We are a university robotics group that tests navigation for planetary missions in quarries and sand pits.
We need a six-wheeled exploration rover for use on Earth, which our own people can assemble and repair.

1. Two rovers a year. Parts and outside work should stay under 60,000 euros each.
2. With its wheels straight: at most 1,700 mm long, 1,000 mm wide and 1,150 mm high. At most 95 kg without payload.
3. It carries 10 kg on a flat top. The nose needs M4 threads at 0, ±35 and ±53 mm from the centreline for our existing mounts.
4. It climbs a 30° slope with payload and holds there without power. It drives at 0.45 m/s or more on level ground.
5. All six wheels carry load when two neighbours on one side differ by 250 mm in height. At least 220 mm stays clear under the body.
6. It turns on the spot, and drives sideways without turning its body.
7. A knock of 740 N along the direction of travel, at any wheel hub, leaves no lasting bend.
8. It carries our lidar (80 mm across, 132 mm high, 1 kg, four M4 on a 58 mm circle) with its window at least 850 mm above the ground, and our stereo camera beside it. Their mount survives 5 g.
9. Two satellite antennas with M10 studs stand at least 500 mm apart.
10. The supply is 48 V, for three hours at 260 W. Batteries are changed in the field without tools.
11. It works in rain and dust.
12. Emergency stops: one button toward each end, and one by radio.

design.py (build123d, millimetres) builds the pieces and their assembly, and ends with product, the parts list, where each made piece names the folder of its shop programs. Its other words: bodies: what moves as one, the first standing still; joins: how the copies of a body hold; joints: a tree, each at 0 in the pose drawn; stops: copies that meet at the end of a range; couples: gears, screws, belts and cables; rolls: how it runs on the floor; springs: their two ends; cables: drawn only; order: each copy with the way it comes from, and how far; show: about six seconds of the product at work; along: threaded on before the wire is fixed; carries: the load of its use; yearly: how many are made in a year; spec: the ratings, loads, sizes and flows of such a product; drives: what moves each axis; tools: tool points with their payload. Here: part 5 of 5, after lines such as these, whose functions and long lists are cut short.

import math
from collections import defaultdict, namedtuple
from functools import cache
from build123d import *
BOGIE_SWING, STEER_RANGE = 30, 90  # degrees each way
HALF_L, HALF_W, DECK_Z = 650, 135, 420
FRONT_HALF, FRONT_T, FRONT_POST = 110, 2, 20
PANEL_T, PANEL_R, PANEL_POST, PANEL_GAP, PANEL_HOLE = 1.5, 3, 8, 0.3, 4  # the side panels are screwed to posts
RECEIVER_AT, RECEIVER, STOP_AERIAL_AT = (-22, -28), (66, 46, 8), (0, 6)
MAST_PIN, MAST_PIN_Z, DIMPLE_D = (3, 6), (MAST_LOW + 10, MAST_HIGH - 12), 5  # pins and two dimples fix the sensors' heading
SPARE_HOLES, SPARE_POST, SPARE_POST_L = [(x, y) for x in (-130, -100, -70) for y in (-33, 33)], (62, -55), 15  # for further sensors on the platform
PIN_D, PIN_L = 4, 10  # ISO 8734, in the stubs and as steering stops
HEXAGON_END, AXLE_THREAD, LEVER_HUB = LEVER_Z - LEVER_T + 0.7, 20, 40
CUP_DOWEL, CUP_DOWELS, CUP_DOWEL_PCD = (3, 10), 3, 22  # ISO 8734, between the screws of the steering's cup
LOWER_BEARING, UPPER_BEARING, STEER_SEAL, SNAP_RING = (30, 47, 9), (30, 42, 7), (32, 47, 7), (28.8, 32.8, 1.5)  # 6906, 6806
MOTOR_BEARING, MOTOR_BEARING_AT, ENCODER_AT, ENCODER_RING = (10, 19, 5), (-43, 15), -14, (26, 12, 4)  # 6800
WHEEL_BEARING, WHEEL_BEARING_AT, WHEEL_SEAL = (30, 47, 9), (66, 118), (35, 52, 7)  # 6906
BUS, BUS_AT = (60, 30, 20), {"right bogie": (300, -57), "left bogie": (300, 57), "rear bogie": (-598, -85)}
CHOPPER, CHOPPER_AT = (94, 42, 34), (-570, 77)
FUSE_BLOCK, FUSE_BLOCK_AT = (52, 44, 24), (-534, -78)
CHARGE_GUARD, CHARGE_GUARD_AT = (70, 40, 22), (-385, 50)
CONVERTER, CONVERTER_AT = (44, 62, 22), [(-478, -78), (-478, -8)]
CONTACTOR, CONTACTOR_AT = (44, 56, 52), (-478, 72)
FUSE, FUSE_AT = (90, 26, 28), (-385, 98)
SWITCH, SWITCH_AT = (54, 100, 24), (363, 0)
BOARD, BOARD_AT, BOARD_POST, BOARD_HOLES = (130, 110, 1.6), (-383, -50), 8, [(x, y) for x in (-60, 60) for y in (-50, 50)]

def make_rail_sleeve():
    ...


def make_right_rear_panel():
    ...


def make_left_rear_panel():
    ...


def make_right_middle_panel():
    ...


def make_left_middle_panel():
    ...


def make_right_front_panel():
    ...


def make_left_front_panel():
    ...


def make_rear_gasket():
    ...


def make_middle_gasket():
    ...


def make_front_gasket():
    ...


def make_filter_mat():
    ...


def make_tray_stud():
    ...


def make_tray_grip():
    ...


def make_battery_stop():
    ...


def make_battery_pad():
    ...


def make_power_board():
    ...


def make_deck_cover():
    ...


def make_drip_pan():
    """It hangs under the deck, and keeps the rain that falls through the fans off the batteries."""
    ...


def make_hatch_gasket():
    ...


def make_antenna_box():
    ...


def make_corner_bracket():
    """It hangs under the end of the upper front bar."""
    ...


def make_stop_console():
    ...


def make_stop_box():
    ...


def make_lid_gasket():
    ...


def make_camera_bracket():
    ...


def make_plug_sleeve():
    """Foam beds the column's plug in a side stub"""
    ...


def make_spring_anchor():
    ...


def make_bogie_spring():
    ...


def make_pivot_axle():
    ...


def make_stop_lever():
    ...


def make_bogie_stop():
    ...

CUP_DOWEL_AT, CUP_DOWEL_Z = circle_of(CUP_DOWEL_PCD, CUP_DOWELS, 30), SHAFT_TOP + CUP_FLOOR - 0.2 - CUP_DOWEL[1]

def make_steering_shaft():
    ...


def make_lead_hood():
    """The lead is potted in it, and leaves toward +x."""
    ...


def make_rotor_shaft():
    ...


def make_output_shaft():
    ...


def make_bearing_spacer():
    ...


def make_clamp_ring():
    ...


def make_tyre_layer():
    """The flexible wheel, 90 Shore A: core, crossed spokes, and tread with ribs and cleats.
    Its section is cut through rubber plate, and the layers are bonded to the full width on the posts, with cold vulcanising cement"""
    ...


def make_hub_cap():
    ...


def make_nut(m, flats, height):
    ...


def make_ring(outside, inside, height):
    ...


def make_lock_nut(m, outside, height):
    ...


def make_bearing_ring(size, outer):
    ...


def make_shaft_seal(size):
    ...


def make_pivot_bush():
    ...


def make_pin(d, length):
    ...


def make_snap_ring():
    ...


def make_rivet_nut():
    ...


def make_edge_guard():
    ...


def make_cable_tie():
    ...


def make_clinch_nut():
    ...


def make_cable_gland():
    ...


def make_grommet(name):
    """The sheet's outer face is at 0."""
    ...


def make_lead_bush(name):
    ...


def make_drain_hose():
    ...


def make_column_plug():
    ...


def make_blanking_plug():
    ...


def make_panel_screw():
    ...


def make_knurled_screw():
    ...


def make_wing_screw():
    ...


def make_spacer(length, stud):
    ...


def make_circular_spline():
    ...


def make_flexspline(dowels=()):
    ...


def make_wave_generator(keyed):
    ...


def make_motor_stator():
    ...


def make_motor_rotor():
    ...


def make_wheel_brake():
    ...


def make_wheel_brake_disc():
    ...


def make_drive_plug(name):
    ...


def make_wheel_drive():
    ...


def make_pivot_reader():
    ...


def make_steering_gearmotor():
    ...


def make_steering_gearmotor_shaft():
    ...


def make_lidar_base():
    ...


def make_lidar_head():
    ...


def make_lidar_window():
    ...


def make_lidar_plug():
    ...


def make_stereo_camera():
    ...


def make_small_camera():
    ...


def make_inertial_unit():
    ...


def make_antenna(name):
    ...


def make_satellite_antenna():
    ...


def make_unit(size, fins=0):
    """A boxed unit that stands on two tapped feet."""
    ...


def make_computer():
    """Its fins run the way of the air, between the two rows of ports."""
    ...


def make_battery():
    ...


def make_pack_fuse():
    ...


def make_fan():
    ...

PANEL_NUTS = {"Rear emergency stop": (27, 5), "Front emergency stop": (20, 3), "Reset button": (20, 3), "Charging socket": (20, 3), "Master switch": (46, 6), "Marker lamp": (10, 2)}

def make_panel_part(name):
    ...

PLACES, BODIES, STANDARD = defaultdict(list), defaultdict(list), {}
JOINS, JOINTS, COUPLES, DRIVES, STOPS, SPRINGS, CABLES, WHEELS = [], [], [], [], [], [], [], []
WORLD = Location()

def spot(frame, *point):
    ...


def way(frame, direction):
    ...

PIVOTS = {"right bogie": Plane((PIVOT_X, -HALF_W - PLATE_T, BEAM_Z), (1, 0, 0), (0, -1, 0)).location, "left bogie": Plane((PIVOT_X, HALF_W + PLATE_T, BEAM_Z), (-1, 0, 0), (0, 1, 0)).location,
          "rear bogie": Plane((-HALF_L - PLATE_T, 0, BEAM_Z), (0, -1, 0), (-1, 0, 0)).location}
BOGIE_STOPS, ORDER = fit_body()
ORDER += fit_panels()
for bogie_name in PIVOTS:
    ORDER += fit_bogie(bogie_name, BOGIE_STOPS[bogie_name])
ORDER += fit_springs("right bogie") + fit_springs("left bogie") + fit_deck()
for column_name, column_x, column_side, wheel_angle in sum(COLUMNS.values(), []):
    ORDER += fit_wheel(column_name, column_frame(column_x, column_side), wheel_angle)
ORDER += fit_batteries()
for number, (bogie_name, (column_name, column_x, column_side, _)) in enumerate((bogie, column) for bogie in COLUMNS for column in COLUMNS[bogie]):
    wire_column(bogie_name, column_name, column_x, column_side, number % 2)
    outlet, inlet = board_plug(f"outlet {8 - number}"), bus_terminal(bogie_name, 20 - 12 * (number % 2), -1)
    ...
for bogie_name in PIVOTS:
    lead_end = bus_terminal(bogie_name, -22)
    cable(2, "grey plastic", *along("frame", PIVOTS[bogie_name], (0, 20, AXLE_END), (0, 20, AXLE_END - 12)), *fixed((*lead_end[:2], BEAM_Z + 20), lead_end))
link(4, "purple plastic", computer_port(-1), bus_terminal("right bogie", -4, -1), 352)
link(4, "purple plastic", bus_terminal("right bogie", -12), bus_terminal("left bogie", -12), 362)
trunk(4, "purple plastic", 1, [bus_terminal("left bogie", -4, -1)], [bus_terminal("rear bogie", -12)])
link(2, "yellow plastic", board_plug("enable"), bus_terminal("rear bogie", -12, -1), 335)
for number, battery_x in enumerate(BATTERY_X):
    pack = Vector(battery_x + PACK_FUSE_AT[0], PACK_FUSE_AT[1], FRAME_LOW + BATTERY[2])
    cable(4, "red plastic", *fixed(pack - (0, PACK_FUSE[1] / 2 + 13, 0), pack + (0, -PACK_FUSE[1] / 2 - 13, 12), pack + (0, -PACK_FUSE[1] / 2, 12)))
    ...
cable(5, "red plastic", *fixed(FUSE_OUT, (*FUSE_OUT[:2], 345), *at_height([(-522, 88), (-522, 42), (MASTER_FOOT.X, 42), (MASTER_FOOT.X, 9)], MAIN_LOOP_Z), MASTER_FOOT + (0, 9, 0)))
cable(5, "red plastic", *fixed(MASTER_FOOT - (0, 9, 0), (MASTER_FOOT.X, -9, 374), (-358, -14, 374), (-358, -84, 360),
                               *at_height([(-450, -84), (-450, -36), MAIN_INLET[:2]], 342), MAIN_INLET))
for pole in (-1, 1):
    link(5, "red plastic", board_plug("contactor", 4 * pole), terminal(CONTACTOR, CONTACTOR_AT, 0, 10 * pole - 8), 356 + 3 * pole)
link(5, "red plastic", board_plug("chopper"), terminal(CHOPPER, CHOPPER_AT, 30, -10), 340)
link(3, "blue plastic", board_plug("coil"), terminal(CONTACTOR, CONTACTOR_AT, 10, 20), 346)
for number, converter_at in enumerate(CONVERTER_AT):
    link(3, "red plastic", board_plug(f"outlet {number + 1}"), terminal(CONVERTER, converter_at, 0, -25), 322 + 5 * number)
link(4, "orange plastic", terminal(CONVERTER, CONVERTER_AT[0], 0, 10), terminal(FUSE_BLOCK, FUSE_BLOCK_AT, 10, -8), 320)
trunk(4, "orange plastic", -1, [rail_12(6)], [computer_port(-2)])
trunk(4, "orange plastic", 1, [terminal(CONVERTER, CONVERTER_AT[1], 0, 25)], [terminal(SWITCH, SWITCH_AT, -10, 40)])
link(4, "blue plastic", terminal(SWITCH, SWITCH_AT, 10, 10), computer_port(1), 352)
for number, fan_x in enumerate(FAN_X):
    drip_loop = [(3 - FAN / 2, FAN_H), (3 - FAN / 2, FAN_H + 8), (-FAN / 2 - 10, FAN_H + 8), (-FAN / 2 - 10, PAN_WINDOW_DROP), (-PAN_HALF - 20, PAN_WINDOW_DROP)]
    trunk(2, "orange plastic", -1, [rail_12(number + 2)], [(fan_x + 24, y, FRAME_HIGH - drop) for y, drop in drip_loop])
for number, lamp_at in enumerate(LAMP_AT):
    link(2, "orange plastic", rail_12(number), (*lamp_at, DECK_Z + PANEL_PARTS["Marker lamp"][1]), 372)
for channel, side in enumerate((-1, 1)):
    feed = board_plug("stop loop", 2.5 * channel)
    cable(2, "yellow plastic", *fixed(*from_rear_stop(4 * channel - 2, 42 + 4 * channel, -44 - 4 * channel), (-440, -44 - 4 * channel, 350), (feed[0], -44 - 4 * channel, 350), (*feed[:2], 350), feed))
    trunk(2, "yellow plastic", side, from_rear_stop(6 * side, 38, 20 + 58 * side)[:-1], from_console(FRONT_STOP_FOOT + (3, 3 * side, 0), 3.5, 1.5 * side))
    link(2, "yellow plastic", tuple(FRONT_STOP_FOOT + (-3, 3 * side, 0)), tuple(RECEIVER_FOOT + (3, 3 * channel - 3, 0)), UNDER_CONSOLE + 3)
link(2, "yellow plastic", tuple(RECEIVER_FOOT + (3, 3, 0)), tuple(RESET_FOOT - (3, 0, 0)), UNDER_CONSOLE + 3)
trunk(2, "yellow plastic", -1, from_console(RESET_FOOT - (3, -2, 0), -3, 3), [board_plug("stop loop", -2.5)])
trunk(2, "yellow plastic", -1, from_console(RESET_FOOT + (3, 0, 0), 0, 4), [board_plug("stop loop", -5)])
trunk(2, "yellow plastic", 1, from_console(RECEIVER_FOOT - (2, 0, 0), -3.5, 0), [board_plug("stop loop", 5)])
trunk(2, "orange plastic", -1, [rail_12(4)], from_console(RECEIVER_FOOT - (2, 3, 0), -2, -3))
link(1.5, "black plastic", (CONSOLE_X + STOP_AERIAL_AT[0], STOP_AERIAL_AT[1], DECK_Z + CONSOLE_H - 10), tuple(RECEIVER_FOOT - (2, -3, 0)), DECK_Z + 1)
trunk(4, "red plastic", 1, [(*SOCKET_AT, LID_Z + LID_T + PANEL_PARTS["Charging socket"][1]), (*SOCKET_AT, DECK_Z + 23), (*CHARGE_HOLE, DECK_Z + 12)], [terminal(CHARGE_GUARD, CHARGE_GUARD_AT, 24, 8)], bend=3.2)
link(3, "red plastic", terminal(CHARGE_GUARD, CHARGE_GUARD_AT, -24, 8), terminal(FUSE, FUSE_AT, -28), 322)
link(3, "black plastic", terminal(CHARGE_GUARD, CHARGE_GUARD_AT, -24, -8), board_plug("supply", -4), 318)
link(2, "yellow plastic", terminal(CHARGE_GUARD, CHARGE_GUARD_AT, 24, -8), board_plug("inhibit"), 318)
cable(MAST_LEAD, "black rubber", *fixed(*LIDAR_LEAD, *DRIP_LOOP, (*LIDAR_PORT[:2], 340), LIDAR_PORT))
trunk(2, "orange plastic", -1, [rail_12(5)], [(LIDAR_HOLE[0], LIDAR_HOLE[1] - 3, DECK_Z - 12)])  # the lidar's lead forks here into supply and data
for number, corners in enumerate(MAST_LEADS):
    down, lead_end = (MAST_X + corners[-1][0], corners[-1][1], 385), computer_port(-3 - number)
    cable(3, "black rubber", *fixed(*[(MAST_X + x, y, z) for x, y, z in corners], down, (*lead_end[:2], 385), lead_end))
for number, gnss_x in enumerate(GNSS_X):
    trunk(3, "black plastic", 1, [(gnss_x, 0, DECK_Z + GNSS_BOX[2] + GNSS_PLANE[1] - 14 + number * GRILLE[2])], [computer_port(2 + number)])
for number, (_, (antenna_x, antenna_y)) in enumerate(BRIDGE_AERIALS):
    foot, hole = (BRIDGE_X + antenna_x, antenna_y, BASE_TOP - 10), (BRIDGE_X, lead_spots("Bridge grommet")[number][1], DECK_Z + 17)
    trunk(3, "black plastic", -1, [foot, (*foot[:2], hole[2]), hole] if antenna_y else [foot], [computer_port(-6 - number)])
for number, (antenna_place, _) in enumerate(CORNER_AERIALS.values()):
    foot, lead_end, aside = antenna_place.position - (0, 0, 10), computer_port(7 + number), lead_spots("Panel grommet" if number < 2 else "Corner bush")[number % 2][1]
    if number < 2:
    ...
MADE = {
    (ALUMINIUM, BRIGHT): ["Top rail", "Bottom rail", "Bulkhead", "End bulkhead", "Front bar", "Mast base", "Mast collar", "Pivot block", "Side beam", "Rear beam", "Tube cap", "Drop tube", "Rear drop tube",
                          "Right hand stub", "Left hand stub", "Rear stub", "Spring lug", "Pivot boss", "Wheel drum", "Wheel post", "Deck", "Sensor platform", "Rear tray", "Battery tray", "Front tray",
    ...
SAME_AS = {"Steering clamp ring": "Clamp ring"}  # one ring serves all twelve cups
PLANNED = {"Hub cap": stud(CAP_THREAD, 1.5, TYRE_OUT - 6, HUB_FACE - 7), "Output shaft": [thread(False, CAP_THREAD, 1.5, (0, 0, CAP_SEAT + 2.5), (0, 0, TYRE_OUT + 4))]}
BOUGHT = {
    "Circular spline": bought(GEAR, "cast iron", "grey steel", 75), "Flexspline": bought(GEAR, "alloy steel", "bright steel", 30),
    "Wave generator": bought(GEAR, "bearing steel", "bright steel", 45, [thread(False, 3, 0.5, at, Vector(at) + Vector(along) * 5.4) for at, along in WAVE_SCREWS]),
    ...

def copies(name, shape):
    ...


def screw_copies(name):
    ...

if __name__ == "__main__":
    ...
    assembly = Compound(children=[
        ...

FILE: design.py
        *copies("Right rear panel", make_right_rear_panel()),  # Right rear panel
        *copies("Right middle panel", make_right_middle_panel()),  # Right middle panel
        *copies("Right front panel", make_right_front_panel()),  # Right front panel
        *copies("Left rear panel", make_left_rear_panel()),  # Left rear panel
        *copies("Left middle panel", make_left_middle_panel()),  # Left middle panel
        *copies("Left front panel", make_left_front_panel()),  # Left front panel
        *copies("Rotor shaft", make_rotor_shaft()),  # Rotor shaft
        *copies("Output shaft", make_output_shaft()),  # Output shaft
        *copies("Rail sleeve", make_rail_sleeve()),  # Rail sleeve
        *copies("Bogie stop", make_bogie_stop()),  # Bogie stop
        *copies("Stop lever", make_stop_lever()),  # Stop lever
        *copies("Pivot axle", make_pivot_axle()),  # Pivot axle
        *copies("Steering shaft", make_steering_shaft()),  # Steering shaft
        *copies("Clamp ring", make_clamp_ring()),  # Clamp ring
        *copies("Spring anchor", make_spring_anchor()),  # Spring anchor
        *copies("Bogie spring", make_bogie_spring()),  # Bogie spring
        *copies("Antenna box", make_antenna_box()),  # Antenna box
        *copies("Stop console", make_stop_console()),  # Stop console
        *copies("Stop box", make_stop_box()),  # Stop box
        *copies("Camera bracket", make_camera_bracket()),  # Camera bracket
        *copies("Hub cap", make_hub_cap()),  # Hub cap
        *copies("Battery stop", make_battery_stop()),  # Battery stop
        *copies("Tyre layer", make_tyre_layer()),  # Tyre layer
        *copies("Battery pad", make_battery_pad()),  # Battery pad
        *copies("Tray grip", make_tray_grip()),  # Tray grip
        *copies("Tray stud", make_tray_stud()),  # Tray stud
        *copies("Bearing spacer", make_bearing_spacer()),  # Bearing spacer
        *copies("Corner bracket", make_corner_bracket()),  # Corner bracket
        *copies("Steering clamp ring", make_clamp_ring()),  # Steering clamp ring
        *copies("Lead hood", make_lead_hood()),  # Lead hood
        *copies("Hatch gasket", make_hatch_gasket()),  # Hatch gasket
        *copies("Rear gasket", make_rear_gasket()),  # Rear gasket
        *copies("Middle gasket", make_middle_gasket()),  # Middle gasket
        *copies("Front gasket", make_front_gasket()),  # Front gasket
        *copies("Filter mat", make_filter_mat()),  # Filter mat
        *copies("Plug sleeve", make_plug_sleeve()),  # Plug sleeve
        *copies("Lid gasket", make_lid_gasket()),  # Lid gasket
        *copies("Deck cover", make_deck_cover()),  # Deck cover
        *copies("Drip pan", make_drip_pan()),  # Drip pan
        *copies("Power board", make_power_board()),  # Power board
        *copies("Circular spline", make_circular_spline()),  # Circular spline
        *copies("Flexspline", make_flexspline()),  # Flexspline
        *copies("Wave generator", make_wave_generator(False)),  # Wave generator
        *copies("Steering circular spline", make_circular_spline()),  # Steering circular spline
        *copies("Steering flexspline", make_flexspline(CUP_DOWEL_AT)),  # Steering flexspline
        *copies("Steering wave generator", make_wave_generator(True)),  # Steering wave generator
        *copies("Motor stator", make_motor_stator()),  # Motor stator
        *copies("Motor rotor", make_motor_rotor()),  # Motor rotor
        *copies("Steering gearmotor", make_steering_gearmotor()),  # Steering gearmotor
        *copies("Steering gearmotor shaft", make_steering_gearmotor_shaft()),  # Steering gearmotor shaft
        *copies("Wheel brake", make_wheel_brake()),  # Wheel brake
        *copies("Wheel brake disc", make_wheel_brake_disc()),  # Wheel brake disc
        *copies("Wheel drive", make_wheel_drive()),  # Wheel drive
        *copies("Drive supply plug", make_drive_plug("Drive supply plug")),  # Drive supply plug
        *copies("Drive motor plug", make_drive_plug("Drive motor plug")),  # Drive motor plug
        *copies("Motor encoder ring", make_ring(*ENCODER_RING)),  # Motor encoder ring
        *copies("Pivot encoder ring", make_ring(30, 18.03, 4)),  # Pivot encoder ring
        *copies("Pivot encoder reader", make_pivot_reader()),  # Pivot encoder reader
        *copies("Wheel bearing outer ring", make_bearing_ring(WHEEL_BEARING, True)),  # Wheel bearing outer ring
        *copies("Wheel bearing inner ring", make_bearing_ring(WHEEL_BEARING, False)),  # Wheel bearing inner ring
        *copies("Motor bearing outer ring", make_bearing_ring(MOTOR_BEARING, True)),  # Motor bearing outer ring
        *copies("Motor bearing inner ring", make_bearing_ring(MOTOR_BEARING, False)),  # Motor bearing inner ring
        *copies("Lower steering bearing outer ring", make_bearing_ring(LOWER_BEARING, True)),  # Lower steering bearing outer ring
        *copies("Lower steering bearing inner ring", make_bearing_ring(LOWER_BEARING, False)),  # Lower steering bearing inner ring
        *copies("Upper steering bearing outer ring", make_bearing_ring(UPPER_BEARING, True)),  # Upper steering bearing outer ring
        *copies("Upper steering bearing inner ring", make_bearing_ring(UPPER_BEARING, False)),  # Upper steering bearing inner ring
        *copies("Wheel seal", make_shaft_seal(WHEEL_SEAL)),  # Wheel seal
        *copies("Steering seal", make_shaft_seal(STEER_SEAL)),  # Steering seal
        *copies("Pivot bush", make_pivot_bush()),  # Pivot bush
        *copies("Output lock nut", make_lock_nut(30, 45, 7)),  # Output lock nut
        *copies("Steering snap ring", make_snap_ring()),  # Steering snap ring
        *copies("Pivot lock nut", make_lock_nut(AXLE_THREAD, 32, 6)),  # Pivot lock nut
        *copies("Deck nut", make_clinch_nut()),  # Deck nut
        *copies("Rivet nut", make_rivet_nut()),  # Rivet nut
        *copies("Stop pin", make_pin(PIN_D, PIN_L)),  # Stop pin
        *copies("Stub dowel", make_pin(PIN_D, PIN_L)),  # Stub dowel
        *copies("Cup dowel", make_pin(*CUP_DOWEL)),  # Cup dowel
        *copies("Mast pin", make_pin(*MAST_PIN)),  # Mast pin
        *copies("Wave generator washer", make_ring(12, 3.2, 1)),  # Wave generator washer
        *copies("Cable gland", make_cable_gland()),  # Cable gland
        *copies("Column plug", make_column_plug()),  # Column plug
        *copies("Lead bush", make_lead_bush("Lead bush")),  # Lead bush
        *copies("Corner bush", make_lead_bush("Corner bush")),  # Corner bush
        *copies("Drain hose", make_drain_hose()),  # Drain hose
        *copies("Edge guard", make_edge_guard()),  # Edge guard
        *copies("Cable tie", make_cable_tie()),  # Cable tie
        *copies("Deck grommet", make_grommet("Deck grommet")),  # Deck grommet
        *copies("Bridge grommet", make_grommet("Bridge grommet")),  # Bridge grommet
        *copies("Base grommet", make_grommet("Base grommet")),  # Base grommet
        *copies("Panel grommet", make_grommet("Panel grommet")),  # Panel grommet
        *copies("Lid grommet", make_grommet("Lid grommet")),  # Lid grommet
        *copies("Blanking plug", make_blanking_plug()),  # Blanking plug
        *copies("Panel screw", make_panel_screw()),  # Panel screw
        *copies("Panel post", make_spacer(PANEL_POST, 6)),  # Panel post
        *copies("Knurled screw", make_knurled_screw()),  # Knurled screw
        *copies("Wing screw", make_wing_screw()),  # Wing screw
        *copies("Board spacer", make_spacer(BOARD_POST, 0)),  # Board spacer
        *copies("Front spacer", make_spacer(FRONT_POST, 6)),  # Front spacer
        *copies("Antenna nut M6", make_nut(6, 10, 3)),  # Antenna nut M6
        *copies("Antenna nut M10", make_nut(10, 16, 5)),  # Antenna nut M10
        *copies("Bracket nut", make_nut(4, 7, 5)),  # Bracket nut
        *copies("Fan nut", make_nut(4, 7, 5)),  # Fan nut
        *copies("Lock nut M3", make_nut(3, 5.5, 4)),  # Lock nut M3
        *copies("Spare post", make_spacer(SPARE_POST_L, 0)),  # Spare post
        *copies("Lidar base", make_lidar_base()),  # Lidar base
        *copies("Lidar head", make_lidar_head()),  # Lidar head
        *copies("Lidar window", make_lidar_window()),  # Lidar window
        *copies("Lidar plug", make_lidar_plug()),  # Lidar plug
        *copies("Stereo camera", make_stereo_camera()),  # Stereo camera
        *copies("Small camera", make_small_camera()),  # Small camera
        *copies("Inertial unit", make_inertial_unit()),  # Inertial unit
        *copies("Satellite antenna", make_satellite_antenna()),  # Satellite antenna
        *copies("White antenna", make_antenna("White antenna")),  # White antenna
        *copies("Long whip antenna", make_antenna("Long whip antenna")),  # Long whip antenna
        *copies("Corner whip antenna", make_antenna("Corner whip antenna")),  # Corner whip antenna
        *copies("Short whip antenna", make_antenna("Short whip antenna")),  # Short whip antenna
        *copies("Stop antenna", make_antenna("Stop antenna")),  # Stop antenna
        *copies("Long blade antenna", make_antenna("Long blade antenna")),  # Long blade antenna
        *copies("Short blade antenna", make_antenna("Short blade antenna")),  # Short blade antenna
        *copies("Battery", make_battery()),  # Battery
        *copies("Fan", make_fan()),  # Fan
        *copies("Stop receiver", make_unit(RECEIVER)),  # Stop receiver
        *copies("Pack fuse", make_pack_fuse()),  # Pack fuse
        *copies("Bus terminal", make_unit(BUS)),  # Bus terminal
        *copies("Brake chopper", make_unit(CHOPPER, 9)),  # Brake chopper
        *copies("Fuse block", make_unit(FUSE_BLOCK)),  # Fuse block
        *copies("Charge guard", make_unit(CHARGE_GUARD, 6)),  # Charge guard
        *copies("Computer", make_computer()),  # Computer
        *copies("Converter 12 V", make_unit(CONVERTER, 4)),  # Converter 12 V
        *copies("Converter 5 V", make_unit(CONVERTER, 4)),  # Converter 5 V
        *copies("Contactor", make_unit(CONTACTOR)),  # Contactor
        *copies("Main fuse", make_unit(FUSE)),  # Main fuse
        *copies("Ethernet switch", make_unit(SWITCH)),  # Ethernet switch
        *copies("Rear emergency stop", make_panel_part("Rear emergency stop")),  # Rear emergency stop
        *copies("Front emergency stop", make_panel_part("Front emergency stop")),  # Front emergency stop
        *copies("Reset button", make_panel_part("Reset button")),  # Reset button
        *copies("Charging socket", make_panel_part("Charging socket")),  # Charging socket
        *copies("Master switch", make_panel_part("Master switch")),  # Master switch
        *copies("Marker lamp", make_panel_part("Marker lamp")),  # Marker lamp
        *copies("Rear emergency stop nut", make_nut(22, *PANEL_NUTS["Rear emergency stop"])),  # Rear emergency stop nut
        *copies("Front emergency stop nut", make_nut(16, *PANEL_NUTS["Front emergency stop"])),  # Front emergency stop nut
        *copies("Reset button nut", make_nut(16, *PANEL_NUTS["Reset button"])),  # Reset button nut
        *copies("Charging socket nut", make_nut(16, *PANEL_NUTS["Charging socket"])),  # Charging socket nut
        *copies("Master switch nut", make_nut(40, *PANEL_NUTS["Master switch"])),  # Master switch nut
        *copies("Marker lamp nut", make_nut(8, *PANEL_NUTS["Marker lamp"])),  # Marker lamp nut
        *screw_copies("Rail screw, thread lock"),  # Rail screw, thread lock
        *screw_copies("Unit screw, thread lock"),  # Unit screw, thread lock
        *screw_copies("Board screw, thread lock"),  # Board screw, thread lock
        *screw_copies("Tray screw, thread lock"),  # Tray screw, thread lock
        *screw_copies("Stop screw, thread lock"),  # Stop screw, thread lock
        *screw_copies("Block screw, thread lock"),  # Block screw, thread lock
        *screw_copies("Pivot plate screw, thread lock"),  # Pivot plate screw, thread lock
        *screw_copies("End screw, thread lock"),  # End screw, thread lock
        *screw_copies("Front screw, thread lock"),  # Front screw, thread lock
        *screw_copies("Floor screw, thread lock"),  # Floor screw, thread lock
        *screw_copies("Lower panel screw, thread lock"),  # Lower panel screw, thread lock
        *screw_copies("Bracket screw"),  # Bracket screw
        *screw_copies("Flexspline screw, thread lock"),  # Flexspline screw, thread lock
        *screw_copies("Spline screw, thread lock"),  # Spline screw, thread lock
        *screw_copies("Wave generator set screw, thread lock"),  # Wave generator set screw, thread lock
        *screw_copies("Rotor end screw, thread lock"),  # Rotor end screw, thread lock
        *screw_copies("Gear screw, thread lock"),  # Gear screw, thread lock
        *screw_copies("Bell screw, thread lock"),  # Bell screw, thread lock
        *screw_copies("Leg screw, thread lock"),  # Leg screw, thread lock
        *screw_copies("Gearhead screw, thread lock"),  # Gearhead screw, thread lock
        *screw_copies("Cone screw, thread lock"),  # Cone screw, thread lock
        *screw_copies("Cover set screw, thread lock"),  # Cover set screw, thread lock
        *screw_copies("Stub screw, thread lock"),  # Stub screw, thread lock
        *screw_copies("Axle screw, thread lock"),  # Axle screw, thread lock
        *screw_copies("Reader screw, thread lock"),  # Reader screw, thread lock
        *screw_copies("Anchor screw, thread lock"),  # Anchor screw, thread lock
        *screw_copies("Sunk screw, thread lock"),  # Sunk screw, thread lock
        *screw_copies("Grille screw, thread lock"),  # Grille screw, thread lock
        *screw_copies("Box screw"),  # Box screw
        *screw_copies("Receiver screw, nylon patch"),  # Receiver screw, nylon patch
        *screw_copies("Base screw, thread lock"),  # Base screw, thread lock
        *screw_copies("Lid screw, thread lock"),  # Lid screw, thread lock
        *screw_copies("Bridge screw, thread lock"),  # Bridge screw, thread lock
        *screw_copies("Camera screw, thread lock"),  # Camera screw, thread lock
        *screw_copies("Collar screw, thread lock"),  # Collar screw, thread lock
        *screw_copies("Lidar screw, thread lock"),  # Lidar screw, thread lock
        *screw_copies("Mast set screw, thread lock"),  # Mast set screw, thread lock
        *screw_copies("Hub screw, thread lock"),  # Hub screw, thread lock
        *screw_copies("Disc screw, thread lock"),  # Disc screw, thread lock
        *screw_copies("Wheel screw, thread lock"),  # Wheel screw, thread lock
        *screw_copies("Battery stop screw, thread lock"),  # Battery stop screw, thread lock
        *copies("Strap screw", make_panel_screw()),  # Strap screw
        *screw_copies("Stud screw, thread lock"),  # Stud screw, thread lock
        *screw_copies("Corner screw, thread lock"),  # Corner screw, thread lock
        *screw_copies("Brake screw, thread lock"),  # Brake screw, thread lock
        *screw_copies("Cup screw, thread lock"),  # Cup screw, thread lock
        *screw_copies("Hood screw, nylon patch"),  # Hood screw, nylon patch
        *screw_copies("Fan screw"),  # Fan screw
        *screw_copies("Pan screw"),  # Pan screw
        *screw_copies("Antenna box screw"),  # Antenna box screw
    ])

STEERING = [joint["name"] for joint in JOINTS if joint["name"].endswith("steering")]
SPOT_TURN = {"front right steering": 64, "front left steering": -64, "rear right steering": -66, "rear left steering": 66}

product = {
    "name": "Six-wheeled planetary exploration rover, outdoor research robot",
    "yearly": 2,
    "pieces": {**{name: {"folder": SAME_AS.get(name, name).lower().replace(" ", "_"), "material": material, "finish": finish, **({"threads": PLANNED[name]} if name in PLANNED else {})}
                  for (material, finish), names in MADE.items() for name in names}, **BOUGHT},
    "bodies": {"frame": BODIES["frame"], **BODIES},
    "joins": JOINS,
    # The bogies swing freely with the ground; the wheels clear the body and its antennas at every steering angle over the whole swing.
    "joints": JOINTS,
    "couples": COUPLES,
    "stops": STOPS,
    "springs": SPRINGS,
    "drives": DRIVES,
    "rolls": {"along": way(WORLD, (1, 0, 0)), "wheels": WHEELS},
    "tools": [{"on": "Deck-1", "at": spot(WORLD, HALF_L - 60, 0, DECK_Z), "payload_kg": 10}],
    "carries": [{"on": ["Deck-1"], "newtons": 100}],

    # Rails: 48 V 30 A from two batteries in parallel (22 Ah), each behind its own 20 A fuse, through main fuse and master switch to the power board.
    #   The charging socket feeds the battery side of the master switch through the charge guard (diode, 10 A fuse), so the socket is dead without a charger,
    #   and the rover charges keyed off. The charger's plug grounds the socket's third pole, which shorts the coil of the board's run relay: no enable, precharge or contactor, even with the reset held.
    #   48 V drives, 18 A when the wheels pull all that their grip allows: behind the contactor, six outlets fused 7.5 A, a red two-core lead for each column to its bogie's bus terminal.
    #   The brake chopper and a suppressor diode sit on this rail, and take what the motors feed back while the contactor is open.
    #   12 V 10 A from its converter (outlet 1, 5 A) to the fuse block, 6 A used: computer (7.5 A); lidar, two fans, two lamps and stop receiver (2 A each), on orange two-core leads.
    #   5 V 5 A from its converter (outlet 2, 2 A): Ethernet switch. Cameras and inertial unit take 5 V from the computer's USB ports, by USB-C leads.
    # The purple bus lead has five cores: CAN, enable, and 12 V from the computer for the three bogie angle sensors, whose leads end at the terminals.
    # The drives sit in the joints. Each column has one grey harness (2 x 0.75 mm2 for 48 V, 3 x 0.25 for CAN and enable) to the plug in its stub, and from there two leads of the same five cores:
    #   the yellow loop (2 x 0.5 mm2, 5 A at peak) to the ring drive in the leg, which feeds the wheel motor (7 A a phase at peak) and its brake, and reads its Hall sensors and encoder;
    #   a flat lead (2 x 0.5 mm2, 3.5 A at peak) to the steering gear motor, which has its drive, brake and absolute encoder built in.
    # Stop loop, 48 V, fused 1 A, yellow, in two channels: each goes through a contact of its own in rear stop, front stop and radio receiver.
    #   The first then passes the reset button, bridged by the contactor's holding contact, and pulls in the board's run relay. One contact of this feeds the precharge resistor
    #   and the contactor's coil, which the board switches on about 0.2 s later, when the drives' rail is charged.
    #   The second feeds only the enable line, through the relay's other contact and a diode: a harness that shorts enable to 48 V can't hold the contactor in.
    #   Any stop takes away enable, precharge and contactor: the bridges shut off and springs close all twelve brakes. The computer stays on, and reads the enable line.
    # Air: the fans blow out through the grille. It enters by the two filter mats; the front one's rises ahead of the computer and goes back along its fins.
    # The lidar's data go to the switch, the antennas to the computer's cards.
    "cables": CABLES,
    "order": ORDER,  # each lead is pulled in before its way is closed, and the bogies are welded, treated and milled before all else
    "show": [{"move": {"roll": 300, "right bogie": 14, "left bogie": 10, "rear bogie": 12, "lidar": 360}, "seconds": 1},
             {"move": {"roll": 600, **dict.fromkeys(PIVOTS, 0), "lidar": 720}, "seconds": 1},
             {"move": {**SPOT_TURN, "lidar": 1080}, "seconds": 1},
             {"move": {**dict.fromkeys(STEERING, -STEER_RANGE), "lidar": 1440}, "seconds": 1.5},
             {"move": {**dict.fromkeys(STEERING, 0), "lidar": 1800}, "seconds": 1},
             {"move": {"roll": 0, "lidar": 2520}, "seconds": 1.5}],
    "spec": {"grams": 75000, "volts": 48, "watts": 260, "run_hours": 3, "use": "vehicle, outdoor",
             "loads": [{"on": "Hub disc-5", "newtons": 740, "way": way(WORLD, (1, 0, 0))}]},  # the rover's weight, level, at one rear wheel
}
